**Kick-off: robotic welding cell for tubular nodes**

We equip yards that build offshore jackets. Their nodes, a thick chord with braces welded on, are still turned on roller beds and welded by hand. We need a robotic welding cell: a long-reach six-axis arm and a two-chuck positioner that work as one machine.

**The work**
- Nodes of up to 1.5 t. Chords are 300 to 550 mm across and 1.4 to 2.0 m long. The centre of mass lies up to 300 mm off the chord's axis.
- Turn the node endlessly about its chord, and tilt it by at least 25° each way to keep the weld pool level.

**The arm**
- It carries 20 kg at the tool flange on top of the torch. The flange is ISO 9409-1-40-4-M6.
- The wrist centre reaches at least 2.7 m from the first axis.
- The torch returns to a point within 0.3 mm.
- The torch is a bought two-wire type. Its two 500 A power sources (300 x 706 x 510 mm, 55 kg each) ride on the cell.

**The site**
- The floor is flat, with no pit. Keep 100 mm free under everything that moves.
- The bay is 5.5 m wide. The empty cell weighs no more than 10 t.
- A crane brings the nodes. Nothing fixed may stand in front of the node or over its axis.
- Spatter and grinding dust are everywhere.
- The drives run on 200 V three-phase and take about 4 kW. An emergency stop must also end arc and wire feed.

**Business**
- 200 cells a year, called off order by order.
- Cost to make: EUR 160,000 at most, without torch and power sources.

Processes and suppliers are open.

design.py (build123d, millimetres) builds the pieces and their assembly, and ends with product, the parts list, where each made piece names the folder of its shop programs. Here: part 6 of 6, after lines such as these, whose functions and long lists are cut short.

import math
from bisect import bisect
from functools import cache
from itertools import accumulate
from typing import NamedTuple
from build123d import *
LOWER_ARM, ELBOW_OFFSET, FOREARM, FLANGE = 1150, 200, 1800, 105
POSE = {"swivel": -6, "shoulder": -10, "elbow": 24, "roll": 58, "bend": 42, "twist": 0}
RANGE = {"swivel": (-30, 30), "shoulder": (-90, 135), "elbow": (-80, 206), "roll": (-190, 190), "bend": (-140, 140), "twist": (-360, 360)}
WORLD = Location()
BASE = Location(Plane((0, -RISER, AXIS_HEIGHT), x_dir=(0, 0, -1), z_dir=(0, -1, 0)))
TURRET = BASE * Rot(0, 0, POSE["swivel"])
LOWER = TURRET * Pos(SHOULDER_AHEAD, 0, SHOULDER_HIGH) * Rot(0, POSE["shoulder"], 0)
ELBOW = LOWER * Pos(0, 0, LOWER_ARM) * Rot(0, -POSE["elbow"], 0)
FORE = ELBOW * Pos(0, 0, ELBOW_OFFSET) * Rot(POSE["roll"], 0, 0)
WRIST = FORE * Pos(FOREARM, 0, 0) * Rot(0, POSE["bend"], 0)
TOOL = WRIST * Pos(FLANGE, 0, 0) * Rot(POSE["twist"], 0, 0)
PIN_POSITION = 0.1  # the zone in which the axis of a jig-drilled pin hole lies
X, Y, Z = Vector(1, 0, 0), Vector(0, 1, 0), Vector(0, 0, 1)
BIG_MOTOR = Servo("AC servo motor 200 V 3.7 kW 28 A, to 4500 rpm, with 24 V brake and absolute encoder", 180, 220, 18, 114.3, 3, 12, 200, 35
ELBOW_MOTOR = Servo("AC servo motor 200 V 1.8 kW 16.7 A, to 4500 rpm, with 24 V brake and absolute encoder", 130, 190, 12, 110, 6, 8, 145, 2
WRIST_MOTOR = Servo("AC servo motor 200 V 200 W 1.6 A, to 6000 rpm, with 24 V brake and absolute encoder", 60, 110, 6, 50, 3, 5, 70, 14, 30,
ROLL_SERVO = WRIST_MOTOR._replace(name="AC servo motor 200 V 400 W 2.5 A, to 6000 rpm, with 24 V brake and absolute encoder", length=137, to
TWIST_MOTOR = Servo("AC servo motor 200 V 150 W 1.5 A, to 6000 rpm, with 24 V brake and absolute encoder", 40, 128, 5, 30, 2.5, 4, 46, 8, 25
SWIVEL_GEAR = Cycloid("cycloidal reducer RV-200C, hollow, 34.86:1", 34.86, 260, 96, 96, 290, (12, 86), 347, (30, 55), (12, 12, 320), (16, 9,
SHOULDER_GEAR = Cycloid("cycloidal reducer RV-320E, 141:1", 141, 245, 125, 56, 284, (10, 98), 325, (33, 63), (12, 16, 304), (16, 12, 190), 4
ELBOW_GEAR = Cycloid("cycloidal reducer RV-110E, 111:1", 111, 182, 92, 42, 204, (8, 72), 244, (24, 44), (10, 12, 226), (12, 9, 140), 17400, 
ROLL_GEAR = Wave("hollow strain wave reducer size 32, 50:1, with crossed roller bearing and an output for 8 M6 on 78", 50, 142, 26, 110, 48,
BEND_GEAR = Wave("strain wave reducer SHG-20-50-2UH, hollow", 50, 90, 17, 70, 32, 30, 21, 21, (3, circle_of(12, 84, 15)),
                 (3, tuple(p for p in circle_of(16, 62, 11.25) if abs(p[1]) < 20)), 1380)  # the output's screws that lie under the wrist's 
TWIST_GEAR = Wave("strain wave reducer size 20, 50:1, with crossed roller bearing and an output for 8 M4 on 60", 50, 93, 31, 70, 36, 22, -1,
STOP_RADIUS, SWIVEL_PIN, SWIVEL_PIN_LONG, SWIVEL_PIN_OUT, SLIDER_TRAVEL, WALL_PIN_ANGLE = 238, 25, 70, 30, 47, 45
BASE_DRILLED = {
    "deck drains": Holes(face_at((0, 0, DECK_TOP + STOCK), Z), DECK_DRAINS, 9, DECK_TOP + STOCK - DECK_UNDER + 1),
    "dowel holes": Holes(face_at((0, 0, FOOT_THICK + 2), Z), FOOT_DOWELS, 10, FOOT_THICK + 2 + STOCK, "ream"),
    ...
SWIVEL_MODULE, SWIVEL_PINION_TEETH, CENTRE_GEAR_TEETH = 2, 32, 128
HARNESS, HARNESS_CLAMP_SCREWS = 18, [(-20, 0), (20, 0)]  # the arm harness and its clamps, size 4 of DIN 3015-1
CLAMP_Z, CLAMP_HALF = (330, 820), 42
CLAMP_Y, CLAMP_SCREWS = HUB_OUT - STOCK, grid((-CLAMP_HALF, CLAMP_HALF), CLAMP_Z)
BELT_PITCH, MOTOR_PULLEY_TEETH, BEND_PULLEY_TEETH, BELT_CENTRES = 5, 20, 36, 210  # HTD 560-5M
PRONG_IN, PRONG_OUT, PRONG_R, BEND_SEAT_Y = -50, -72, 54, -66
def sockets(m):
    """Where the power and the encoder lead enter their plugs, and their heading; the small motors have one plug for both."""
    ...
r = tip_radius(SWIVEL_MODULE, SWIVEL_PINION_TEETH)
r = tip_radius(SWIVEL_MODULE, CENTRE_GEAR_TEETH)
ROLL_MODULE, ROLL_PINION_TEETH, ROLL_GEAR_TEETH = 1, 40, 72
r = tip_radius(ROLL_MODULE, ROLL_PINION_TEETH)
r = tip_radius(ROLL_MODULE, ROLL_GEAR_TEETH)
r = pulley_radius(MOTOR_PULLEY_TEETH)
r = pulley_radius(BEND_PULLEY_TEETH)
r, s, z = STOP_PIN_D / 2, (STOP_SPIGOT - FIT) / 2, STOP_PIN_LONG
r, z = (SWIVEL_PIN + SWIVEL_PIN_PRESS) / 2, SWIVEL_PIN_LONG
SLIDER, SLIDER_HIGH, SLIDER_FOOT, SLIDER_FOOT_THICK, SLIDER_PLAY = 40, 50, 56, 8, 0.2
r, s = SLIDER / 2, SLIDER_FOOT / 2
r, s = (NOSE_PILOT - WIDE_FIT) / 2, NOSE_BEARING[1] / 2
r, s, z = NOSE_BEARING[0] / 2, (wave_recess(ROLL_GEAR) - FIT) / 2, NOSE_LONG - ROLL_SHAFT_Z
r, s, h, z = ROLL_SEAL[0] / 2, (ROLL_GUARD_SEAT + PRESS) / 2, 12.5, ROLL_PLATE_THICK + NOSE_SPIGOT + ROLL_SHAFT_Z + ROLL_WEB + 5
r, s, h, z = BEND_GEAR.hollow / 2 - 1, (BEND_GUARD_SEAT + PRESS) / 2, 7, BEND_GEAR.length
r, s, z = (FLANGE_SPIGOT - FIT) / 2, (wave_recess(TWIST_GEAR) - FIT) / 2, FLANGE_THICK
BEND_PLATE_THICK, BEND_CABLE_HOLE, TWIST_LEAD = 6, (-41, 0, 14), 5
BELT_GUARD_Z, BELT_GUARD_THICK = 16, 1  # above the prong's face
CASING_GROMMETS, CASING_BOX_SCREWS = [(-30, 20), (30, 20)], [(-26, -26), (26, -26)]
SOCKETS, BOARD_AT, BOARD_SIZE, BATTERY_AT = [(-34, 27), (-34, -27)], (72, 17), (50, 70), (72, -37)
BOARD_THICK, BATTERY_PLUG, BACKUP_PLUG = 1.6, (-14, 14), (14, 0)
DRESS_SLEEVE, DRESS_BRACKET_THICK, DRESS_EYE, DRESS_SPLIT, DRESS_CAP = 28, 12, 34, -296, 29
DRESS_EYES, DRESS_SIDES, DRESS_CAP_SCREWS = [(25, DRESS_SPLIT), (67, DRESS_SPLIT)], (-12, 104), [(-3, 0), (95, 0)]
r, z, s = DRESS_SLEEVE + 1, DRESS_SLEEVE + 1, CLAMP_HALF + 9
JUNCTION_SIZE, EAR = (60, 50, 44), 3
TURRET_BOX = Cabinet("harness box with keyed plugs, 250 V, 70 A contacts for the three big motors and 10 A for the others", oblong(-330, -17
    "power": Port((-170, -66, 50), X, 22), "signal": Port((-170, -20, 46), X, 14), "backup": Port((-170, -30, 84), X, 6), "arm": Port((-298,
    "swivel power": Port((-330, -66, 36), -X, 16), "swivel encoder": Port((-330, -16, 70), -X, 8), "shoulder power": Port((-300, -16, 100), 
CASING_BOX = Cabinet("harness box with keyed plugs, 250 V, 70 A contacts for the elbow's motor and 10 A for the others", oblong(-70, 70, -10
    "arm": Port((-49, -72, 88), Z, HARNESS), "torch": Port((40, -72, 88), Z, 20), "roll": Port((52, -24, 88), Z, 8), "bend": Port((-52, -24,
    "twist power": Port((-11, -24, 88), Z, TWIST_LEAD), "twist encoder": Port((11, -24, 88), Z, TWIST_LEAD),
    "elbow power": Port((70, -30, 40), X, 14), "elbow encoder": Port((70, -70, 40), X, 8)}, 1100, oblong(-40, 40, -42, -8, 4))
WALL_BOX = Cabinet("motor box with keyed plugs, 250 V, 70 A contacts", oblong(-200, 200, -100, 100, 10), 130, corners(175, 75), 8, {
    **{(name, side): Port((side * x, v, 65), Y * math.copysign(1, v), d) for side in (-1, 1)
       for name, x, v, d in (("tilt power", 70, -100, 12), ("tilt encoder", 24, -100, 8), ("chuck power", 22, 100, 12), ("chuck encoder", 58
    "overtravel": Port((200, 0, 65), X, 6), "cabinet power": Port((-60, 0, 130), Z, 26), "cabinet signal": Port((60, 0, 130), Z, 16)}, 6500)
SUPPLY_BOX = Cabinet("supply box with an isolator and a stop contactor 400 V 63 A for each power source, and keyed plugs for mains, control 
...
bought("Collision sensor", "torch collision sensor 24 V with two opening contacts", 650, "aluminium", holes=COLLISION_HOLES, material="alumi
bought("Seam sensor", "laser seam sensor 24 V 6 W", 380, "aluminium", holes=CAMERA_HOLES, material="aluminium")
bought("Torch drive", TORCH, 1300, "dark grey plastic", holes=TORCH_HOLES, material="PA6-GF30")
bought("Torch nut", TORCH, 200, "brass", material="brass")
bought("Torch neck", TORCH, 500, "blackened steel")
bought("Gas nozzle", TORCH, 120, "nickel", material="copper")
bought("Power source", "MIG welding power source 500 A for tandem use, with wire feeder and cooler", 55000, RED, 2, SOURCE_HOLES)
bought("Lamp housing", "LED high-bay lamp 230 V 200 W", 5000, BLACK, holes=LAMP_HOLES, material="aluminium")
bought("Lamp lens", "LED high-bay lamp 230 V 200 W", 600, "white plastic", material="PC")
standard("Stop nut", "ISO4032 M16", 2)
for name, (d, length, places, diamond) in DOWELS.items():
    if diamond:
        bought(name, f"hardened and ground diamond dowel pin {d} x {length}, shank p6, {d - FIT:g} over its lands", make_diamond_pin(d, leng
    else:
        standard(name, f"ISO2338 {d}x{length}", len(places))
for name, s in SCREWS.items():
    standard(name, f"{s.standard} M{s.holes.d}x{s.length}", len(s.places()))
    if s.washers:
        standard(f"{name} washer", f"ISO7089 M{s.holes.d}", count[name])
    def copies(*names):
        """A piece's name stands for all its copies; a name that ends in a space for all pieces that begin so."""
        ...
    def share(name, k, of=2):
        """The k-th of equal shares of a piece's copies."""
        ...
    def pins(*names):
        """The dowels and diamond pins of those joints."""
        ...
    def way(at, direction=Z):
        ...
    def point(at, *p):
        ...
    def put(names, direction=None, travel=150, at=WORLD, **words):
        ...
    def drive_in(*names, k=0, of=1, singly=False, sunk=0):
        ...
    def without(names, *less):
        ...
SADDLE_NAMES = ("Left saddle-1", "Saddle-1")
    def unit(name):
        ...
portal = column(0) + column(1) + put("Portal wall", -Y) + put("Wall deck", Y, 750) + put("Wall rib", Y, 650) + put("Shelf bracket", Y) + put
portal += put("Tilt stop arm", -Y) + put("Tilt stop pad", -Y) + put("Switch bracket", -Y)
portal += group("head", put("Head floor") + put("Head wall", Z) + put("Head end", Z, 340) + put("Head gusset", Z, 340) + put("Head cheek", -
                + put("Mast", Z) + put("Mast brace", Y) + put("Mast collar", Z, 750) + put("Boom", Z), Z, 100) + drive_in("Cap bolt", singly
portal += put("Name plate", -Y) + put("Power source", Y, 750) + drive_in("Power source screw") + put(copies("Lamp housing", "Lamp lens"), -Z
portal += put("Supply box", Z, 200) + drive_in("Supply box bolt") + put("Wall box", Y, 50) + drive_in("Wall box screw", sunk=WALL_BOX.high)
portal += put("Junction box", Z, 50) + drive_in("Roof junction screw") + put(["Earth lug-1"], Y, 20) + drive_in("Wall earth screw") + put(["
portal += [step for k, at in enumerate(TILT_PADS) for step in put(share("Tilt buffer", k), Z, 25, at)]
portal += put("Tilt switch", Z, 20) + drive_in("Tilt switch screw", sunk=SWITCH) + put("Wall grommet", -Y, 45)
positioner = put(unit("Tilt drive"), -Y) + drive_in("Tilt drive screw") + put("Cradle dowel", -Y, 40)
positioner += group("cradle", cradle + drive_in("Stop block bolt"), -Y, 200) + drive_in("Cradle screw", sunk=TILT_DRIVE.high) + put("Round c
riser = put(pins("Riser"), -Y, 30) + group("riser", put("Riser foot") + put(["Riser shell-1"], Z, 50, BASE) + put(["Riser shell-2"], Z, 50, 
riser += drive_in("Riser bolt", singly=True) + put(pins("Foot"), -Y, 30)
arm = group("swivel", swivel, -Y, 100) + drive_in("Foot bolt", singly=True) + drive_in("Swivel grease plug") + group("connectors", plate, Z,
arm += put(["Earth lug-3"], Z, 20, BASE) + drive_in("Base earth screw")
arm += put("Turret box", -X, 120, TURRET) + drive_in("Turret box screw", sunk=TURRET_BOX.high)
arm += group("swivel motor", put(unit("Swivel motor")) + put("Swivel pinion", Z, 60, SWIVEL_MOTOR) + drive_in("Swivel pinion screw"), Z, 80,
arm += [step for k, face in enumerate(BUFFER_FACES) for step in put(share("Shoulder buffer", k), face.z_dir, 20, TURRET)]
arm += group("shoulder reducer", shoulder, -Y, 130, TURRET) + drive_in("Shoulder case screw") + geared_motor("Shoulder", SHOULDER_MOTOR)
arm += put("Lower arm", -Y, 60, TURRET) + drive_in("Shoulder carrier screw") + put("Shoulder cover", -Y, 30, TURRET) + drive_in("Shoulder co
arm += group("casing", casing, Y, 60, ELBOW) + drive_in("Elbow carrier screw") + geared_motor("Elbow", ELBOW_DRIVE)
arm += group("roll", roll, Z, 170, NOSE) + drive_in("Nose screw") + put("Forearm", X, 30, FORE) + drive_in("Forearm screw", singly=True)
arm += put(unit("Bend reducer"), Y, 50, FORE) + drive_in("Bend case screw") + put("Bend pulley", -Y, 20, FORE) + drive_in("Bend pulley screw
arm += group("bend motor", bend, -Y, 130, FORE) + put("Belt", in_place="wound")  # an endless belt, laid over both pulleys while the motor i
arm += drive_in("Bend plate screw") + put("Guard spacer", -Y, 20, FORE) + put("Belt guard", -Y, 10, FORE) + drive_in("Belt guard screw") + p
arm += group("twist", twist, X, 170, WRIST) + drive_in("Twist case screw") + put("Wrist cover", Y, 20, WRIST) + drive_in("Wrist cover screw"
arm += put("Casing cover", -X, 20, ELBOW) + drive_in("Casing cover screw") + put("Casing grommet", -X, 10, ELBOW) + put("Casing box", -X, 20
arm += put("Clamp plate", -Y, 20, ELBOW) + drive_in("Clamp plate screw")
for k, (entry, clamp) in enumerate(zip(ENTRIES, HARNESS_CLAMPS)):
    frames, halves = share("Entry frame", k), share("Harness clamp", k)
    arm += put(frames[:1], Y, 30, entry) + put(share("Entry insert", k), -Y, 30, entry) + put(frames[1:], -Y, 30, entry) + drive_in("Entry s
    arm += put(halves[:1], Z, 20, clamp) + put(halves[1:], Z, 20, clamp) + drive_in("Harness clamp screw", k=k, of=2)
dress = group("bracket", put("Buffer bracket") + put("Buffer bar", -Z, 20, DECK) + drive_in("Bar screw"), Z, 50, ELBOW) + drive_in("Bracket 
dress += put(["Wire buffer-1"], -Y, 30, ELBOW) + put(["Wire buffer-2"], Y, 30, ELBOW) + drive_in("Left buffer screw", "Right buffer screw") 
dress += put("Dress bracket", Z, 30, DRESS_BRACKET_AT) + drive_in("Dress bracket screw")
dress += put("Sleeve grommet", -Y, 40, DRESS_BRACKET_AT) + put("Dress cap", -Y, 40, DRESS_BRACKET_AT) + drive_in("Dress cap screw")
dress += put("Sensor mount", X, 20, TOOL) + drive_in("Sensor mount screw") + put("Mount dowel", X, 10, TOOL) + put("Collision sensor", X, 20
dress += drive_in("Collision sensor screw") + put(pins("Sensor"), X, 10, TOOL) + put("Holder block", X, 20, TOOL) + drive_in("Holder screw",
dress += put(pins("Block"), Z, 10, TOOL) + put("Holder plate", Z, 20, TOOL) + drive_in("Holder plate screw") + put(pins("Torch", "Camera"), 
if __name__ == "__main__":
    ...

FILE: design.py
    dress += put(copies("Torch drive", "Torch nut", "Torch neck", "Gas nozzle"), -Z, 60, TOOL) + put("Torch disc", Z, 10, TOOL) + drive_in("Torch screw")
    dress += put("Seam sensor", -Z, 50, TOOL) + drive_in("Seam sensor screw")

    # ------------------------------------------------------------ bodies and joints
    def stator(joint):
        return without(unit(f"{joint} motor"), f"{joint} motor rotor") + copies(f"{joint} motor screw")

    def ring_side(joint):
        return copies(*(f"{joint} reducer {part}" for part in ("case", "seal", "O-ring", "bearing")), f"{joint} case screw", f"{joint} grease plug")

    def carrier_side(joint):
        """The cycloid wheels orbit on their cranks; they are listed with the carrier."""
        return copies(f"{joint} reducer carrier", f"{joint} reducer wheel", f"{joint} carrier screw")

    def head_side(k):
        shared = ("Drive plate", "Arm slant", "Head side", "Hood nose", "Lifting lug", "Carriage", "Carriage screw", "Feed nut", "Feed nut screw", "Brush foot", "Brush holder", "Brush", "Brush screw",
                  *(f"Chuck drive {part}" for part in ("housing", "worm", "adapter", "gearbox", "motor", "bolt")))
        return [SADDLE_NAMES[k], f"Arm deck-{k + 1}", f"Arm deck-{k + 3}", *(c for name in shared for c in share(name, k))]

    def wave_side(joint):
        return copies(f"{joint} reducer output", f"{joint} reducer flexspline")

    bodies = {
        "portal": carrier_side("Swivel"),
        "slider": copies("Stop slider"),
        "turret": ring_side("Swivel") + ring_side("Shoulder") + stator("Swivel") + stator("Shoulder")
        + copies("Turret", "Centre bearing outer ring", "Guard seal", "Swivel pin", "Turret box", "Turret box screw", "Shoulder buffer", "Dress bracket", "Dress bracket screw", "Dress cap", "Dress cap screw", "Sleeve grommet")
        + share("Harness clamp", 0) + share("Harness clamp screw", 0),
        "swivel input": copies("Swivel reducer input", "Centre gear", "Centre gear screw", "Centre bearing inner ring"),
        "swivel rotor": copies("Swivel motor rotor", "Swivel pinion", "Swivel pinion screw"),
        "shoulder rotor": copies("Shoulder motor rotor", "Shoulder reducer input", "Shoulder input screw"),
        "lower arm": carrier_side("Shoulder") + carrier_side("Elbow") + copies("Lower arm", "Shoulder cover", "Shoulder cover screw", "Entry frame", "Entry insert", "Entry screw", "Hose clamp", "Hose clamp screw",
                                                                               "Shoulder carrier screw washer", "Elbow carrier screw washer", "Shoulder dowel", "Elbow dowel"),
        "casing": ring_side("Elbow") + stator("Elbow") + stator("Roll")
        + copies("Elbow casing", "Stop pin", "Stop pin screw", "Stop sleeve", "Casing cover", "Casing cover screw", "Casing grommet", "Casing box", "Casing box screw", "Roll housing", "Nose screw", "Roll motor plate",
                 "Roll plate screw", *pins("Roll plate"), "Roll reducer case", "Roll case screw", "Nose bearing outer ring", "Buffer bracket", "Bracket screw", "Buffer bar", "Bar screw", "Wire buffer",
                 "Left buffer screw", "Right buffer screw", "Roll guard", "Roll grease plug", "Clamp plate", "Clamp plate screw") + share("Harness clamp", 1) + share("Harness clamp screw", 1),
        "elbow rotor": copies("Elbow motor rotor", "Elbow reducer input", "Elbow input screw"),
        "roll input": copies("Roll reducer wave generator", "Roll gear", "Roll gear screw"),
        "roll rotor": copies("Roll motor rotor", "Roll pinion", "Roll pinion screw"),
        "forearm": wave_side("Roll") + stator("Bend") + copies("Roll shaft", "Roll shaft screw", "Nose bearing inner ring", "Forearm", "Forearm screw", "Bend motor plate", "Bend plate screw", "Belt",
                                                               "Roll seal", "Guard spacer", "Belt guard", "Belt guard screw", "Small grommet", "Belt cover", "Belt cover screw", "Bend reducer case", "Bend case screw"),
        "bend input": copies("Bend reducer wave generator", "Bend pulley", "Bend pulley screw"),
        "bend rotor": copies("Bend motor rotor", "Motor pulley", "Motor pulley screw"),
        "wrist": wave_side("Bend") + stator("Twist") + copies("Wrist housing", "Bend guard", "Bend output screw", "Wrist cover", "Wrist cover screw", "Twist adapter", "Twist adapter screw", "Twist reducer case", "Twist case screw"),
        "twist rotor": copies("Twist motor rotor", "Twist reducer wave generator", "Twist input screw"),
        "tool": wave_side("Twist") + copies("Tool flange", "Flange screw", "Flange dowel", "Sensor mount", "Sensor mount screw", "Collision sensor", "Collision sensor screw", "Holder block", "Holder screw",
                                            "Holder plate", "Holder plate screw", "Torch drive", "Torch nut", "Torch neck", "Gas nozzle", "Torch screw", "Seam sensor", "Seam sensor screw",
                                            "Torch disc", *pins("Mount", "Sensor", "Block", "Torch", "Camera")),
        "cradle": copies("Tilt drive ring", "Cradle front", "Cradle back", "Cradle hub", "Cradle web", "Cradle screw", "Cradle dowel", "Earth lug-4", "Cradle earth screw", "Rail seat", "Feed seat", "Rail", "Rail screw", "Bar lug",
                         "Cross bar", "Tube plug", "Round cover", "Round cover screw", "Stop block", "Stop nut", "Stop screw", "Stop block bolt", "Stop block bolt washer", "Feed bearing", "Feed motor", "Feed bearing screw"),
        **{f"feed {k + 1}": share("Feed screw", k) for k in (0, 1)},
        **{f"head {k + 1}": head_side(k) for k in (0, 1)},
        **{f"chuck {k + 1}": [c for name in ("Chuck drive ring", "Faceplate", "Faceplate screw", "Jaw box", "Jaw box screw") for c in share(name, k)] for k in (0, 1)},
        **{f"jaw {k}": [f"Jaw-{k}"] for k in range(1, 9)},
    }

    def hinge(name, on, moves, at, axis=Z, **words):
        return {"name": name, "type": "hinge", "on": on, "moves": moves, "at": point(at), "axis": way(at, axis), **words}

    # The ranges are the arm's own. In the cell the controller also keeps it off portal and positioner, and limits roll and twist to the hoses' slack
    LINKS = ("portal", "turret", "lower arm", "casing", "forearm", "wrist", "tool")
    joints = [hinge(name, on, moves, at, axis, range=[end - POSE[name] for end in RANGE[name]])
              for name, on, moves, at, axis in zip(POSE, LINKS, LINKS[1:], (SWIVEL_CASE, SHOULDER_CASE, ELBOW_CASE, ROLL_OUTPUT, BEND_CASE, TWIST_CASE), (Z, Z, -Z, Z, Z, Z))]
    joints += [hinge(name, on, name, at) for name, on, at in (
        ("swivel input", "turret", SWIVEL_INPUT), ("swivel rotor", "turret", SWIVEL_MOTOR), ("shoulder rotor", "turret", SHOULDER_MOTOR), ("elbow rotor", "casing", ELBOW_DRIVE), ("roll input", "casing", ROLL_CASE),
        ("roll rotor", "casing", ROLL_MOTOR), ("bend input", "forearm", BEND_CASE), ("bend rotor", "forearm", BEND_MOTOR), ("twist rotor", "wrist", TWIST_DRIVE))]
    joints += [hinge("tilt", "portal", "cradle", TILT * up(80), range=[-TILT_RANGE, TILT_RANGE]), *(hinge(f"feed {k}", "cradle", f"feed {k}", at * up(40)) for k, at in enumerate(FEEDS, 1))]
    joints += [{"name": f"head {k}", "type": "slide", "on": "cradle", "moves": f"head {k}", "at": point(CARRIAGES[4 * k - 1], 0, 0, RAIL_HIGH / 2), "axis": [side, 0, 0], "range": [end - side * x for end in HEAD_TRAVEL]}
               for k, (x, side) in enumerate(SIDES, 1)]
    joints += [hinge(f"chuck {k}", f"head {k}", f"chuck {k}", at * up(80)) for k, at in enumerate(CHUCKS, 1)]
    joints += [{"name": "slider", "type": "slide", "on": "portal", "moves": "slider", "at": point(GUIDE_AT, 0, 0, SLIDER_FOOT_THICK), "axis": way(BASE, Y), "range": [-SLIDER_TRAVEL, SLIDER_TRAVEL]}]
    stops = [{"joint": f"head {k}", "at": end - side * x, "between": pair} for k, (x, side) in enumerate(SIDES, 1)
             for end, pair in zip(HEAD_TRAVEL, ([SADDLE_NAMES[k - 1], f"Stop screw-{k}"], [f"Feed nut-{k}", f"Feed bearing-{k}"]))]
    joints += [{"name": f"jaw {k + 1}", "type": "slide", "on": f"chuck {k // 4 + 1}", "moves": f"jaw {k + 1}", "at": point(at, JAW_SET[k] + JAW_NOSE, 0, 90), "axis": way(at, X),
                "range": [JAW_SLOT[0] - JAW_NOSE - JAW_SET[k], JAW_SLOT[1] - JAW_NOSE - JAW_LUG - JAW_SET[k]], "holds_by": [f"Jaw box-{k + 1}", f"Jaw-{k + 1}"]} for k, at in enumerate(JAW_BOXES)]

    def through_unit(follows, drive, ratio, *parts):
        return {"follows": follows, "drive": drive, "ratio": ratio, "between": [f"{drive.capitalize()} reducer {part}-1" for part in parts], "unit": True}

    couples = [
        through_unit("swivel input", "swivel", SWIVEL_GEAR.ratio, "input", "carrier"),
        {"follows": "swivel rotor", "drive": "swivel input", "ratio": CENTRE_GEAR_TEETH / SWIVEL_PINION_TEETH, "between": ["Swivel pinion-1", "Centre gear-1"]},
        through_unit("shoulder rotor", "shoulder", -SHOULDER_GEAR.ratio, "input", "carrier"),
        through_unit("elbow rotor", "elbow", -ELBOW_GEAR.ratio, "input", "carrier"),
        through_unit("roll input", "roll", -ROLL_GEAR.ratio, "wave generator", "flexspline"),
        {"follows": "roll rotor", "drive": "roll input", "ratio": -ROLL_GEAR_TEETH / ROLL_PINION_TEETH, "between": ["Roll pinion-1", "Roll gear-1"]},
        through_unit("bend input", "bend", -BEND_GEAR.ratio, "wave generator", "flexspline"),
        {"follows": "bend rotor", "drive": "bend input", "between": ["Motor pulley-1", "Bend pulley-1"], "belt": "Belt-1"},
        through_unit("twist rotor", "twist", -TWIST_GEAR.ratio, "wave generator", "flexspline"),
        *({"follows": f"feed {k}", "drive": f"head {k}", "ratio": -360 / FEED_LEAD, "between": [f"Feed screw-{k}", f"Feed nut-{k}"], "unit": True} for k in (1, 2)),
    ]

    def servo_axis(joint, m, ratio, efficiency, gear_limits, speed, drag=0):
        """Rated and peak torque are what the motor gives through the gearing, less the seals' drag at the joint, or the reducer's limits if those are less."""
        rated, peak = (math.floor(min(torque * ratio * efficiency - drag, limit) * 10) / 10 for torque, limit in zip(m.torque, gear_limits))
        return {"joint": joint, "by": copies(f"{joint.capitalize()} motor winding", f"{joint.capitalize()} motor rotor"), "rated": rated, "peak": peak, "speed": speed, "brake": True}

    drives = [
        servo_axis("swivel", BIG_MOTOR, SWIVEL_GEAR.ratio * CENTRE_GEAR_TEETH / SWIVEL_PINION_TEETH, 0.8, (1960, 4900), 180),
        servo_axis("shoulder", BIG_MOTOR, SHOULDER_GEAR.ratio, 0.8, (3136, 7840), 178),
        servo_axis("elbow", ELBOW_MOTOR, ELBOW_GEAR.ratio, 0.8, (1078, 2695), 178),
        servo_axis("roll", ROLL_SERVO, ROLL_GEAR.ratio * ROLL_GEAR_TEETH / ROLL_PINION_TEETH, 0.9, (99, 281), 400, drag=42.5),
        servo_axis("bend", WRIST_MOTOR, BEND_GEAR.ratio * BEND_PULLEY_TEETH / MOTOR_PULLEY_TEETH, 0.7, (44, 73), 400),  # 44 is the reducer's limit of mean torque
        servo_axis("twist", TWIST_MOTOR, TWIST_GEAR.ratio, 0.83, (25, 56), 600),
        # Each worm takes 9.55 N m at up to 3000 rpm, and gives on 40%; worms and rotors are listed with their housing
        {"joint": "tilt", "by": copies("Tilt drive housing", "Tilt drive ring"), "rated": 20000, "peak": 40000, "speed": 6, "brake": True},
        *({"joint": f"chuck {k}", "by": [f"Chuck drive housing-{k}", f"Chuck drive ring-{k}"], "rated": 5700, "peak": 12000, "speed": 12, "brake": True} for k in (1, 2)),
        # Each screw takes 43 N m at up to 150 rpm, and gives on 34%
        *({"joint": f"head {k}", "by": [f"Feed motor-{k}", f"Feed screw-{k}"], "rated": 13000, "peak": 30000, "speed": 17.5, "brake": True} for k in (1, 2)),
    ]

    def welds(first, *others):
        """MAG fillet welds."""
        return [[a, b, "weld"] for a in copies(*[first] if isinstance(first, str) else first) for b in copies(*others)]

    joins = welds(["Portal wall", "Wall deck"], "Column side-2", "Column side-3") + welds("Wall deck", "Portal wall", "Wall rib") + welds("Wall rib", "Portal wall")
    joins += welds("Shelf", "Column face-2", "Column face-4", "Shelf bracket") + welds("Switch bracket", "Column face-3")
    for k in (0, 1):
        walls, one = share("Column face", k) + share("Column side", k), lambda name: f"{name}-{k + 1}"
        joins += welds([one("Column foot"), one("Column cap")], *walls) + welds(walls[:2], *walls[2:]) + welds(one("Cap rib"), walls[0], one("Column cap")) + welds(one("Shelf bracket"), walls[1])
        joins += welds(one("Tilt stop arm"), walls[0], one("Tilt stop pad"))
        joins += welds(one("Head end"), f"Head gusset-{k + 1}", f"Head gusset-{k + 3}")
        decks = (f"Arm deck-{k + 1}", f"Arm deck-{k + 3}")
        joins += welds(decks, SADDLE_NAMES[k], *map(one, ("Arm slant", "Drive plate", "Head side", "Hood nose"))) + welds(SADDLE_NAMES[k], one("Arm slant"), one("Head side"))
        joins += welds(one("Drive plate"), one("Arm slant"), one("Hood nose")) + welds(one("Hood nose"), one("Head side")) + welds(one("Lifting lug"), decks[1])
    joins += welds("Head floor", "Head wall", "Head end", "Head gusset", "Head cheek", "Mounting plate") + welds("Head wall", "Head end", "Head roof") + welds("Head cheek", "Head wall-1", "Mounting plate")
    joins += welds("Head roof", "Head end", "Mast", "Mast brace") + welds("Mast collar", "Mast", "Mast brace") + welds("Boom", "Mast")
    joins += welds("Cradle web", "Cradle front", "Cradle back", "Cradle hub") + welds("Cradle hub", "Cradle back") + welds("Cradle front", "Rail seat", "Feed seat") + welds("Bar lug", "Cradle web-2", "Cross bar") + welds("Riser shell", "Riser foot", "Riser head") + welds("Riser shell-1", "Riser shell-2")
    joins += [[plate, "Head wall-1", "glue"] for plate in copies("Name plate")]  # acrylic foam tape
    joins += [[c, wall, "snap"] for name, wall in (("Casing grommet", "Casing cover-1"), ("Small grommet", "Bend motor plate-1"), ("Wall grommet", "Portal wall-1")) for c in copies(name)]
    # Round dowels are m6 in reamed blind holes and the centre bearing is k5 against a shoulder; they are drawn at their nominal sizes
    joins += [[c, host, "press"] for name, host in (("Guard seal", "Turret-1"), ("Centre bearing inner ring", "Swivel reducer input-1"), ("Nose bearing inner ring", "Roll shaft-1"), ("Tube plug", "Cross bar-1"),
                                                     ("Stop sleeve", "Stop pin-1"), ("Roll seal", "Roll shaft-1"), ("Roll guard", "Roll motor plate-1"), ("Bend guard", "Wrist housing-1"),
                                                     ("Swivel pin", "Turret-1")) for c in copies(name)]
    joins += [[c, host, "press"] for name, host in (("Foot", "Riser head-1"), ("Riser", "Mounting plate-1"), ("Cradle", "Tilt drive ring-1"), ("Shoulder", "Shoulder reducer carrier-1"),
                                                     ("Elbow", "Elbow reducer carrier-1"), ("Roll plate", "Roll housing-1"), ("Flange", "Tool flange-1"), ("Mount", "Sensor mount-1"),
                                                     ("Sensor", "Collision sensor-1"), ("Block", "Holder block-1"), ("Torch", "Holder plate-1"), ("Camera", "Holder plate-1")) for c in pins(name)]

    # ------------------------------------------------------------ cables
    # The cabinet is left out: its leads plug into the two sockets on the base, the box behind the portal wall, the supply box on the shelf and the lamp's box on the roof.
    # Rails, all from the cabinet but the last two:
    #   200 V three-phase and earth from the mains, through a 63 A breaker and the stop contactors to twelve servo amplifiers
    #     (limited to 70 A peak at swivel and shoulder, 42 A at the elbow, 56 A at tilt and chucks, 14 A at the feeds, 8 A at roll and bend, 4.5 A at the twist)
    #   400 V three-phase and earth, fused at 2 x 63 A: the power sources, each through its isolator and stop contactor in the supply box
    #   24 V DC, 16 A: brakes, each on an output of the brake board that is fused at 2 A (1 A at the wrist), both sensors and the tilt's switch (1 A), and the supply box's contactors
    #   5 V DC, 2 A: encoders, each on its amplifier's serial input
    #   230 V and earth, fused at 2 A: the lamp, by the junction box on the roof
    #   3.6 V, 0.2 mA from the lithium pack through the battery board's diode and fuse: the turn counters of the arm's six encoders
    #   44 V, 500 A from each power source, in tandem: from its plus pole by its own hose pack, buffer, hose and contact tip to the node, and back by jaws, a faceplate, a brush and its return cable
    # Swivel, shoulder: amplifiers 1 and 2; motor and brake by the power harness (6 mm2, 70 A contacts) and a power lead from the turret's box, encoder by the signal harness and its own lead.
    # Elbow: amplifier 3; the same, on through the arm harness (2.5 mm2) to the casing's box.
    # Roll, bend: amplifiers 4 and 5; motor, earth and brake (6 x 0.5 mm2) and encoder (6 x 0.14 mm2, screened), all in thin ETFE, in one lead each from the casing's box.
    # Twist: amplifier 6; two leads of loose ETFE cores in a braid from that box, one for motor, earth and brake (6 x 0.34 mm2, a bundle of 3.6), one for the encoder (6 x 0.14 mm2, screened, 3.4).
    # Tilt and chucks: amplifiers 7 to 10; a power lead with the brake's pair (4 mm2) and an encoder lead each, from the wall's box.
    # Feeds: amplifiers 11 and 12; motor, brake and encoder in one lead each (1.5 mm2) from the wall's box.
    # The positioner's six encoders count their turns without a battery, the chucks' modulo 1500. They are zeroed once, and after a motor is changed:
    #   the tilt at its setting pin, the chucks at their zero marks, the heads against their stop screws.
    # Tilt switch: two channels of the stop circuit, by its own lead from the wall's box; it opens at either end of the tilt, and on a broken lead.
    # Power sources: start, stop and set values by a field bus lead each, and shielding gas by a hose each, from the supply box; a signal lead between them keeps their pulses in step.
    # Each source's feeder board drives its wire motor in the torch, through its hose pack and a thin lead from its buffer.
    # Collision sensor (two opening contacts in the stop circuit) and seam sensor (network input): by the torch drive and the control cable to the casing's box.
    # Every motor lead has an earth core to its frame. The board's second pack socket stays empty until the pack is changed.
    # The stop buttons, on cabinet and pendant, drop the servo contactors, the brakes' outputs and the supply box's contactors, which ends arc and wire feed.
    FRAMES = {"portal": WORLD, "cradle": WORLD, "turret": TURRET, "lower arm": LOWER, "casing": ELBOW, "forearm": FORE, "wrist": WRIST, "tool": TOOL}
    HOSE, SHEATH, SLEEVE, POWER_LEAD, ENCODER_LEAD = "black rubber", "black plastic", "#55534e plastic", "#d8641c plastic", "#9db08c plastic"

    def on(body, *stations, at=None):
        """Stations (x, y, z) in the body's frame; a fourth item gives the cable's heading there."""
        at = at or FRAMES[body]
        return [(body, Vector(point(at, *s[:3])), Vector(way(at, s[3].normalized())) if s[3:] else None) for s in stations]

    def headed(stations):
        """Where no heading is given, the cable follows the arc through that station and its neighbours."""
        places = [p for _, p, _ in stations]
        return [(body, p, heading or ((p - a) / (p - a).length ** 2 + (b - p) / (b - p).length ** 2).normalized()) for (body, p, heading), a, b in zip(stations, [None, *places], [*places[1:], None])]

    def cable(d, finish, stations):
        return {"d": d, "finish": finish, "through": [[body, [round(v, 2) for v in p], [round(v, 4) for v in heading]] for body, p, heading in headed(stations)]}

    def into_plug(body, at, m, k=0):
        return on(body, sockets(m)[k], at=at)

    def tie(body, at, half, d, over=()):
        """Round hoses of diameter d that lie along the frame's z, out to half each way along its x; ties are drawn as cables."""
        r = (d + TIE_D) / 2
        return cable(TIE_D, SHEATH, on(body, (-half, r, 0, X), *over, (half, r, 0, X), (half + r, 0, 0, -Y), (half, -r, 0, -X), (-half, -r, 0, -X), (-half - r, 0, 0, Y), (-half, r, 0, X), at=at))

    def bundle(stations, hoses, side, tied):
        """Hoses side by side and a wire motor's lead in a groove between the first two, with a tie round them at the stations listed."""
        run = [(body, Location(Plane(p, x_dir=heading.cross(Vector(way(ELBOW))) * side, z_dir=heading))) for body, p, heading in headed(stations)]
        half, groove = (hoses - 1) * HOSE_D / 2, math.sqrt((HOSE_D + DRIVE_LEAD) ** 2 - HOSE_D ** 2) / 2
        lanes = [*((HOSE_D, k * HOSE_D - half, 0) for k in range(hoses)), (DRIVE_LEAD, HOSE_D / 2 - half, groove)]
        return [*(cable(d, HOSE, [s for body, at in run for s in on(body, (u, v, 0, Z), at=at)]) for d, u, v in lanes),
                *(tie(*run[k], half, HOSE_D, [(HOSE_D / 2 - half, groove + (DRIVE_LEAD + TIE_D) / 2, 0, X)]) for k in tied)]

    def port(body, at, ports, name, way=1):
        return on(body, ports[name].station(way), at=at)

    def turret_port(name, way=1):
        return port("turret", TURRET_BOX_AT, TURRET_BOX.ports, name, way)

    def casing_port(name, way=1):
        return port("casing", CASING_BOX_AT, CASING_BOX.ports, name, way)

    def wall_port(name, side, way=-1):
        return port("portal", WALL_BOX_AT, WALL_BOX.ports, (name, side), way)

    # Base and turret
    cables = [cable(TURRET_BOX.ports[name].d, SHEATH, on("portal", (*socket, -SOCKET_LONG, -Z), at=CONNECTORS) + on("portal", (-110, y, 80, X), (4, y, 190, Z), at=BASE)
                    + on("turret", (4, y, 346, Z), knee) + turret_port(name, -1)) for name, socket, y, knee in (("power", SOCKETS[0], -13, (-27, -39, 415)), ("signal", SOCKETS[1], 8, (-40, -12, 412)))]
    cables += [cable(4, SHEATH, on("portal", (0, 0, 52, Z), at=BATTERY) + on("portal", (-34, 27, 74), (*BATTERY_PLUG, 9, -Z), at=BOARD)),
               cable(6, SHEATH, on("portal", (*BACKUP_PLUG, 9, Z), at=BOARD) + on("portal", (-110, 21, 80, X), (4, 21, 190, Z), at=BASE) + on("turret", (4, 21, 372, Z), (-50, -14, 452)) + turret_port("backup", -1))]
    cables += [cable(16, SHEATH, turret_port("swivel power") + on("turret", (-436, -76, 468), (-380, -86, 520, X), (-221, -88, 516, X), (-170, -40, 516, Y)) + into_plug("turret", SWIVEL_MOTOR, BIG_MOTOR)),
               cable(8, SHEATH, turret_port("swivel encoder") + on("turret", (-404, -30, 496), (-345, -58, 556), (-205, -80, 570), (-132, -62, 574)) + into_plug("turret", SWIVEL_MOTOR, BIG_MOTOR, 1)),
               cable(16, SHEATH, turret_port("shoulder power") + on("turret", (-255, -6, 632), (-110, 50, 672), (-15, 135, 660)) + into_plug("turret", SHOULDER_MOTOR, BIG_MOTOR)),
               cable(8, SHEATH, turret_port("shoulder encoder") + on("turret", (-215, -22, 606), (-44, 36, 650), (25, 195, 680)) + into_plug("turret", SHOULDER_MOTOR, BIG_MOTOR, 1))]
    # The arm harness enters on the shoulder axis and runs inside the lower arm. Each of its two loops hangs between a clamp and an entry frame; the elbow's is 1080 long
    def through_clamp(body, at):
        _, wide, high = HARNESS_CLAMP
        return on(body, (0, wide / 2, high, -Y), (0, -wide / 2, high, -Y), at=at)

    cables += [cable(HARNESS, SHEATH, turret_port("arm") + on("turret", (-292, -96, 255), (-253, -192, 260)) + through_clamp("turret", HARNESS_CLAMPS[0]) + on("turret", (-64, -276, 327), (-22, -362, 440), (75, -362, 525))
                     + on("lower arm", (0, 0, ENTRY_THICK, -Z), (0, 0, 0, -Z), at=ENTRIES[0]) + on("lower arm", (0, -185, 68, Z), (0, -180, 888, Z)) + on("lower arm", (0, 0, 0, Z), (0, 0, ENTRY_THICK, Z), at=ENTRIES[1])
                     + on("lower arm", (-3, -336, 1010), (-72, -315, 1097)) + on("casing", (-301, -233, -36), (-460, -160, 10), (-525, -95, 140), (-440, -54, 255))
                     + through_clamp("casing", HARNESS_CLAMPS[1]) + casing_port("arm", -1))]
    cables += [cable(14, SLEEVE, casing_port("elbow power") + on("casing", (-178, 196, 178), (-112, 166, 110)) + into_plug("casing", ELBOW_DRIVE, ELBOW_MOTOR)),
               cable(8, SLEEVE, casing_port("elbow encoder") + on("casing", (-158, 206, 232), (-112, 192, 110)) + into_plug("casing", ELBOW_DRIVE, ELBOW_MOTOR, 1))]

    def into_casing(name, y, raised=0):
        side, z = CASING_BOX.ports[name].at[0], ELBOW_OFFSET - CASING_GROMMETS[0][1] + raised
        return casing_port(name) + on("casing", (-298, (y + side) / 2, z + 18), (-268, y, z - 8, X), (-130, y, z, X))

    # The wrist's leads pass through the guard tubes in the roll and bend reducers. The twist motor's two lie in bows to either side on the belt guard, and pass that motor on either side;
    # they bend no tighter than 15, and their loose cores take up the bend axis's turn over the 400 between grommet and plug
    def twist_lead(name, side, past_motor):
        plug_x, _, plug_z, _ = sockets(TWIST_MOTOR)[0]
        near, lying = side * (TWIST_LEAD + 0.2) / 2, PRONG_OUT - BELT_GUARD_Z - BELT_GUARD_THICK - TWIST_LEAD
        return cable(TWIST_LEAD, SHEATH, into_casing(name, -24, -side * 3.5) + on("casing", (380, -side * 3, ELBOW_OFFSET - 5, X), (590, -side * 3, ELBOW_OFFSET - 5, X))
                     + on("forearm", (1340, -6, side * 10, X), (1530, 10, side * 35, X), (1598, 10, side * 35, X), (1626, -6, side * 22), (1631, -46, near, -Y), (1631, -68, near, -Y),
                          (1657, lying, near, X), (1720, lying - 2, side * 22, X), (1783, lying - 6, near, X), (1801, lying + 12, near, Y))
                     + on("wrist", (-near, -37, 0, Y), (-near, -22, side * 11.5, Y + Z * side * 4), (-near, -7, side * 23, Y), past_motor)
                     + on("wrist", (plug_x, near, plug_z + 18, -Z), at=TWIST_PLUG))

    cables += [cable(8, SHEATH, into_casing("roll", 30) + on("casing", (200, 34, 168)) + into_plug("casing", ROLL_MOTOR, ROLL_SERVO)),
               cable(8, SHEATH, into_casing("bend", -36) + on("casing", (380, 0, ELBOW_OFFSET + 5, X), (590, 0, ELBOW_OFFSET + 5, X)) + on("forearm", (1340, 10, 0, X), (1480, 36, 0), (1528, 45, 0, X))
                     + into_plug("forearm", BEND_MOTOR, WRIST_MOTOR)),
               twist_lead("twist power", -1, (1, 12, -20)), twist_lead("twist encoder", 1, (-3, 11, 20, Vector(-1, 4, -2)))]

    # Welding dress: a hose pack from each power source along the lower arm to its own wire buffer. From each buffer a water-cooled current cable, a hose for wire and gas
    # and the wire motor's lead go on to the torch; the fifth hose takes the nozzle's cooling water out and back.
    def hose_pack(k, portal, shoulder, elbow, casing):
        x, y = (k - 0.5) * DRESS_SLEEVE, CLAMP_Y - DRESS_SLEEVE / 2
        return cable(DRESS_SLEEVE, SLEEVE, port("portal", SOURCES[k], SOURCE_PORTS, "torch") + on("portal", *portal) + on("turret", (*DRESS_EYES[k], -30, Z), (*DRESS_EYES[k], 35, Z), at=DRESS_BRACKET_AT)
                     + on("turret", shoulder[0]) + on("lower arm", shoulder[1], (x, y, CLAMP_Z[0] - 20, Z), (x, y, CLAMP_Z[1] + 15, Z), *elbow) + on("casing", *casing) + on("casing", (-345, -15, 0, X), at=WIRE_BUFFERS[k]))

    cables += [hose_pack(0, [(-440, 1330, 3870), (-175, 700, 3800), (-165, 60, 3830), (-280, -290, 3670)], [(-122, -298, 562), (-45, -265, 216)], [(-66, -296, 955), (-172, -317, 995)],
                         [(-434, -278, -95), (-581, -176, -36), (-600, -110, 150), (-480, -75, 300), (-270, -66, 365)]),
               hose_pack(1, [(440, 1330, 3870), (20, 940, 3800), (-120, 600, 3780), (-130, 60, 3795), (-275, -290, 3630)], [(-67, -286, 538), (-9, -280, 201)], [(-38, -304, 973), (-156, -314, 1029)],
                         [(-411, -254, -61), (-559, -108, -45), (-580, 70, 50), (-500, 190, 150), (-410, 200, 270), (-250, 140, 370)]),
               *(tie("lower arm", LOWER * Pos(0, CLAMP_Y - DRESS_SLEEVE / 2, z), DRESS_SLEEVE / 2, DRESS_SLEEVE) for z in (490, 660)),
               cable(8, HOSE, port("portal", SOURCES[0], SOURCE_PORTS, ("sync", 1)) + on("portal", (0, 1410, 3180)) + port("portal", SOURCES[1], SOURCE_PORTS, ("sync", -1), -1))]
    for side, source in zip((-1, 1), SOURCES):
        for name, to, run in (("control", ("control", -side), [(225, 1560, 3150), (250, 1360, 3180)]), ("gas", ("gas", -side), [(270, 1600, 3120), (280, 1410, 3145)]),
                              ("mains", "mains", [(310, 1900, 3160), (370, 2070, 3170), (490, 2115, 3170)])):
            cables += [cable(SOURCE_PORTS[to].d, HOSE, port("portal", SUPPLY_BOX_AT, SUPPLY_BOX.ports, (name, side)) + on("portal", *((side * x, y, z) for x, y, z in run)) + port("portal", source, SOURCE_PORTS, to, -1))]

    def to_torch(k, row, *stations):
        return on("casing", (-220, HOSE_Z, 0, X), at=WIRE_BUFFERS[k]) + on("casing", *stations[:-3]) + on("forearm", *stations[-3:]) + on("tool", (-70, row - 4, 0, X), (0, row, 0, X), at=TOOL * TORCH_AXIS)

    cables += bundle(to_torch(0, -8, (440, -68, 408), (835, -38, 322), (1150, -25, 288), (1395, -27, 272), (1540, -88, 252), (1655, -130, 190), (1730, -232, 182), (1785, -252, 82)), 3, 1, (1, 2, 4, 6, 7))
    cables += bundle(to_torch(1, 8, (435, 92, 408), (805, 60, 340), (1145, 35, 302), (1420, 0, 292), (1575, -66, 272), (1668, -95, 152), (1738, -185, 150), (1788, -208, 72)), 2, -1, (1, 2, 4, 6, 8))
    cables += [cable(20, HOSE, casing_port("torch") + on("casing", (-363, 127, 293), (-314, 193, 299), (-134, 156, 308), (60, 145, 270), (330, 132, 165), (520, 122, 140), (765, 84, 132), (1120, 62, 128)) + on("forearm", (1410, -30, -72), (1600, -45, -88))
                     + on("tool", (-64, -64, -152), (40, -116, -128), (84, -128, -HOLDER_Z[1], Z))),
               cable(5, SHEATH, on("tool", (36, -32, 0, -Y), (42, -68, -8), (50, -100, -12, -Y))),
               cable(5, SHEATH, on("tool", (268, -80, 12, -X), (190, -84, 8), (126, -116, 8, -X - Y * 1.6)))]

    # Lamp and positioner
    z = BOOM_Z + MAST / 2
    cables += [cable(8, "#c8d84a plastic", on("portal", (50, LAMP_Y, LAMP_Z + 172, Z), (70, -920, z - 75), (88, -1010, z + 10), (0, -1030, z + 62), (-82, -1000, z + 10), (-72, -920, z - 10), (-50, -780, z),
                                                (-46, -600, z, Y), (-46, 320, z, Y), (*ROOF_JUNCTION, z - 240, -Z), (*ROOF_JUNCTION, HEAD_TOP + JUNCTION_SIZE[2], -Z)))]
    r = (MAST + TIE_D) / 2
    cables += [cable(TIE_D, SHEATH, on("portal", (-36, y, z - r, X), (36, y, z - r, X), (r, y, z - 36, Z), (r, y, z + 36, Z), (36, y, z + r, -X), (-36, y, z + r, -X), (-52, y, z, -Z), (-36, y, z - r, X)))
               for y in (-560, -100, 300)]

    def through_bore(side, x, z, end_z):
        """From the cradle's open end, along its box and through the tilt drive."""
        return (on("cradle", (side * (CRADLE_HALF - 40), 70, TILT_Z + end_z, X * -side), (side * (x + 130), 62, TILT_Z + z, X * -side), (side * x, 195, TILT_Z + z, Y))
                + on("portal", (side * x, WALL_BACK, TILT_Z + z, Y)))

    def to_wall_box(side, name, x, y):
        return on("portal", (side * x, y + 25, TILT_Z + 130), (side * x, y, TILT_Z + DECK_Z, Z)) + wall_port(name, side)

    def head_loop(k, lane, *run):
        """Along a head, and in a hanging loop that takes up its travel to the cradle's end."""
        x, side = SIDES[k]
        return (on(f"head {k + 1}", *((x + side * u, y, TILT_Z + v) for u, y, v in run), (x + side * 610, lane - 400, TILT_Z + 150, -Z), at=WORLD)
                + on("cradle", (side * 2200, lane - 230, TILT_Z + 120, Z), (side * 2170, lane / 2 - 50, TILT_Z + 290 - lane), (side * 2085, 55, TILT_Z + 265 - lane)))

    for k, (side, tilt, chuck) in enumerate(zip((-1, 1), TILT_WORMS, CHUCK_WORMS)):
        worm_y, head = chuck.position.Y, f"head {k + 1}"
        for name, finish, below, lane, bore, x, sag in (("power", POWER_LEAD, 80, 60, (22, -30), 22, (120, 310, 2545)), ("encoder", ENCODER_LEAD, 28, 30, (46, -12), 58, (85, 275, 2530))):
            d, ends = WALL_BOX.ports[f"tilt {name}", side].d, [s.gearbox[1] + s.motor_long - below for s in (TILT_DRIVE, CHUCK_DRIVE)]
            top = WALL_BOX.ports[f"tilt {name}", side].at[0]
            cables += [cable(d, finish, on("portal", (95, 0, ends[0], X), at=tilt) + on("portal", (side * sag[0], *sag[1:]), (top, 400, 2595), (top, 485, 2590)) + wall_port(f"tilt {name}", side)),
                       cable(d, finish, on(head, (95, 0, ends[1], X), (230, 0, ends[1], X), at=chuck) + head_loop(k, lane, (560, worm_y + 130, lane - 640), (552, -1000, 20 - lane), (560, -520, 290 - lane))
                             + through_bore(side, *bore, 250 - lane) + to_wall_box(side, f"chuck {name}", x, 530))]
        cables += [cable(FEED_PORT.d, POWER_LEAD, on("cradle", FEED_PORT.station(1), at=FEEDS[k]) + on("cradle", (side * 2385, 12, TILT_Z), (side * 2320, 70, TILT_Z, X * -side))
                         + through_bore(side, 52, 15, 0) + to_wall_box(side, "feed", 88, 530))]
        # Welding return, from each brush through the cradle and the tilt drive's bore to a power source
        cables += [cable(20, HOSE, on(head, (side * 28, 0, 80, X * side), at=BRUSHES[k]) + head_loop(k, 0, (182, -1620, 385), (310, -1500, 430), (470, -1350, 450), (530, -1000, 402), (545, -590, 402)) + through_bore(side, 25, 45, 250)
                         + on("portal", (side * 60, 770, TILT_Z + 60), (side * 260, 1130, 1910), (side * 640, 1400, 2210), (side * 780, 1750, 2700), (side * 740, 2090, 3130), (side * 590, 2150, 3290))
                         + port("portal", SOURCES[k], SOURCE_PORTS, "work", -1))]
    cables += [cable(SWITCH_PORT.d, SHEATH, on("portal", SWITCH_PORT.station(1), at=SWITCH_BRACKET * up(PLATE)) + on("portal", (645, 335, TILT_Z + 50), (550, 345, TILT_Z + 330))
                     + on("portal", (0, 0, WALL_THICK + 5, -Z), (0, 0, -5, -Z), at=WALL_GROMMET) + on("portal", (460, 512, TILT_Z + 500), (340, 512, WALL_BOX_Z - 15))
                     + port("portal", WALL_BOX_AT, WALL_BOX.ports, "overtravel", -1))]

    # Protective earth, 10 mm2: from the wall's box to the portal and to the cradle, and from the portal's head to the arm's base
    EARTH = "#8fb52a plastic"
    wall_lug, head_lug, base_lug, cradle_lug = EARTH_LUGS
    cables += [cable(6, EARTH, wall_port("earth", 1, 1) + on("portal", (185, 520, 2190), (248, 510, 2212)) + on("portal", (*LUG_BARREL, -Z), at=wall_lug)),
               cable(6, EARTH, on("cradle", (*LUG_BARREL, Z), at=cradle_lug) + on("cradle", (0, 76, TILT_Z - 84), (0, 110, TILT_Z - 58, Y)) + on("portal", (0, WALL_BACK, TILT_Z - 58, Y))
                     + to_wall_box(-1, "earth", 88, 560)),
               cable(6, EARTH, on("portal", (*LUG_BARREL, Z), at=head_lug) + on("portal", (-256, 160, -100), (-305, 152, 185, Z), (-325, 118, 230, -Y), at=BASE) + on("portal", (*LUG_BARREL, -Z), at=base_lug))]

    def stance(*angles, tilt=0, turn=0):
        return {**dict(zip(POSE, angles)), "tilt": tilt, "chuck 1": turn, "chuck 2": -turn, "head 1": 10, "head 2": -25}

    show = [{"move": stance(-12, -45, 55, 0, 10, 0), "seconds": 1.5},
            {"move": stance(-16, -70, -90, 21, 3, -67), "seconds": 1.2},
            {"move": stance(-11, -50, -82, 34, -4, -85), "seconds": 0.6},
            {"move": stance(4, -53, -84, 33, -19, -82, tilt=6, turn=15), "seconds": 1.4, "steady": True},
            {"move": stance(21, -49, -82, 30, -35, -87, turn=30), "seconds": 1.4, "steady": True},
            {"move": stance(26, -72, -91, 49, -45, -70, turn=30), "seconds": 0.5},
            {"move": stance(0, -10, 0, 0, 0, 0, turn=42), "seconds": 1.1}]

    # Pin holes that lie far apart are held to their places, so that the diamond pins take up the rest; the tilt drive's ring is ordered likewise
    def held_in_place(holes):
        return {"features": [{"at": point(holes.face.location, u, v, -holes.depth / 2), "size": "H7", "position": PIN_POSITION} for u, v in holes.at]}

    tolerances = {name: held_in_place(cuts["dowel holes"])
                  for name, cuts in (("Base", BASE_DRILLED), ("Riser head", RISER_HEAD_HOLES), ("Riser foot", RISER_FOOT_HOLES), ("Mounting plate", MOUNT_HOLES), ("Cradle hub", CRADLE_HUB_HOLES))}

    product = {
        "name": "Robotic welding cell: long-reach six-axis arm on a portal, with a two-chuck positioner",
        "yearly": 200,
        "pieces": pieces, "bodies": bodies, "joins": joins, "joints": joints, "stops": stops, "couples": couples, "drives": drives, "cables": cables,
        "tools": [{"on": "Tool flange-1", "at": point(TOOL), "payload_kg": 20}],
        "carries": [{"on": copies("Faceplate"), "newtons": 15000}],  # a node of 1.5 t, which lies in the jaws
        "order": portal + positioner + riser + arm + dress, "show": show, "tolerances": tolerances,
        "stands": False, "mounted": copies("Column foot"),  # by twelve M36 floor anchors, inside a fence with interlocked gates
        "spec": {"grams": 8250000, "volts": 200, "watts": 4000},  # the arm's 495 kg and an estimate for portal and positioner
    }
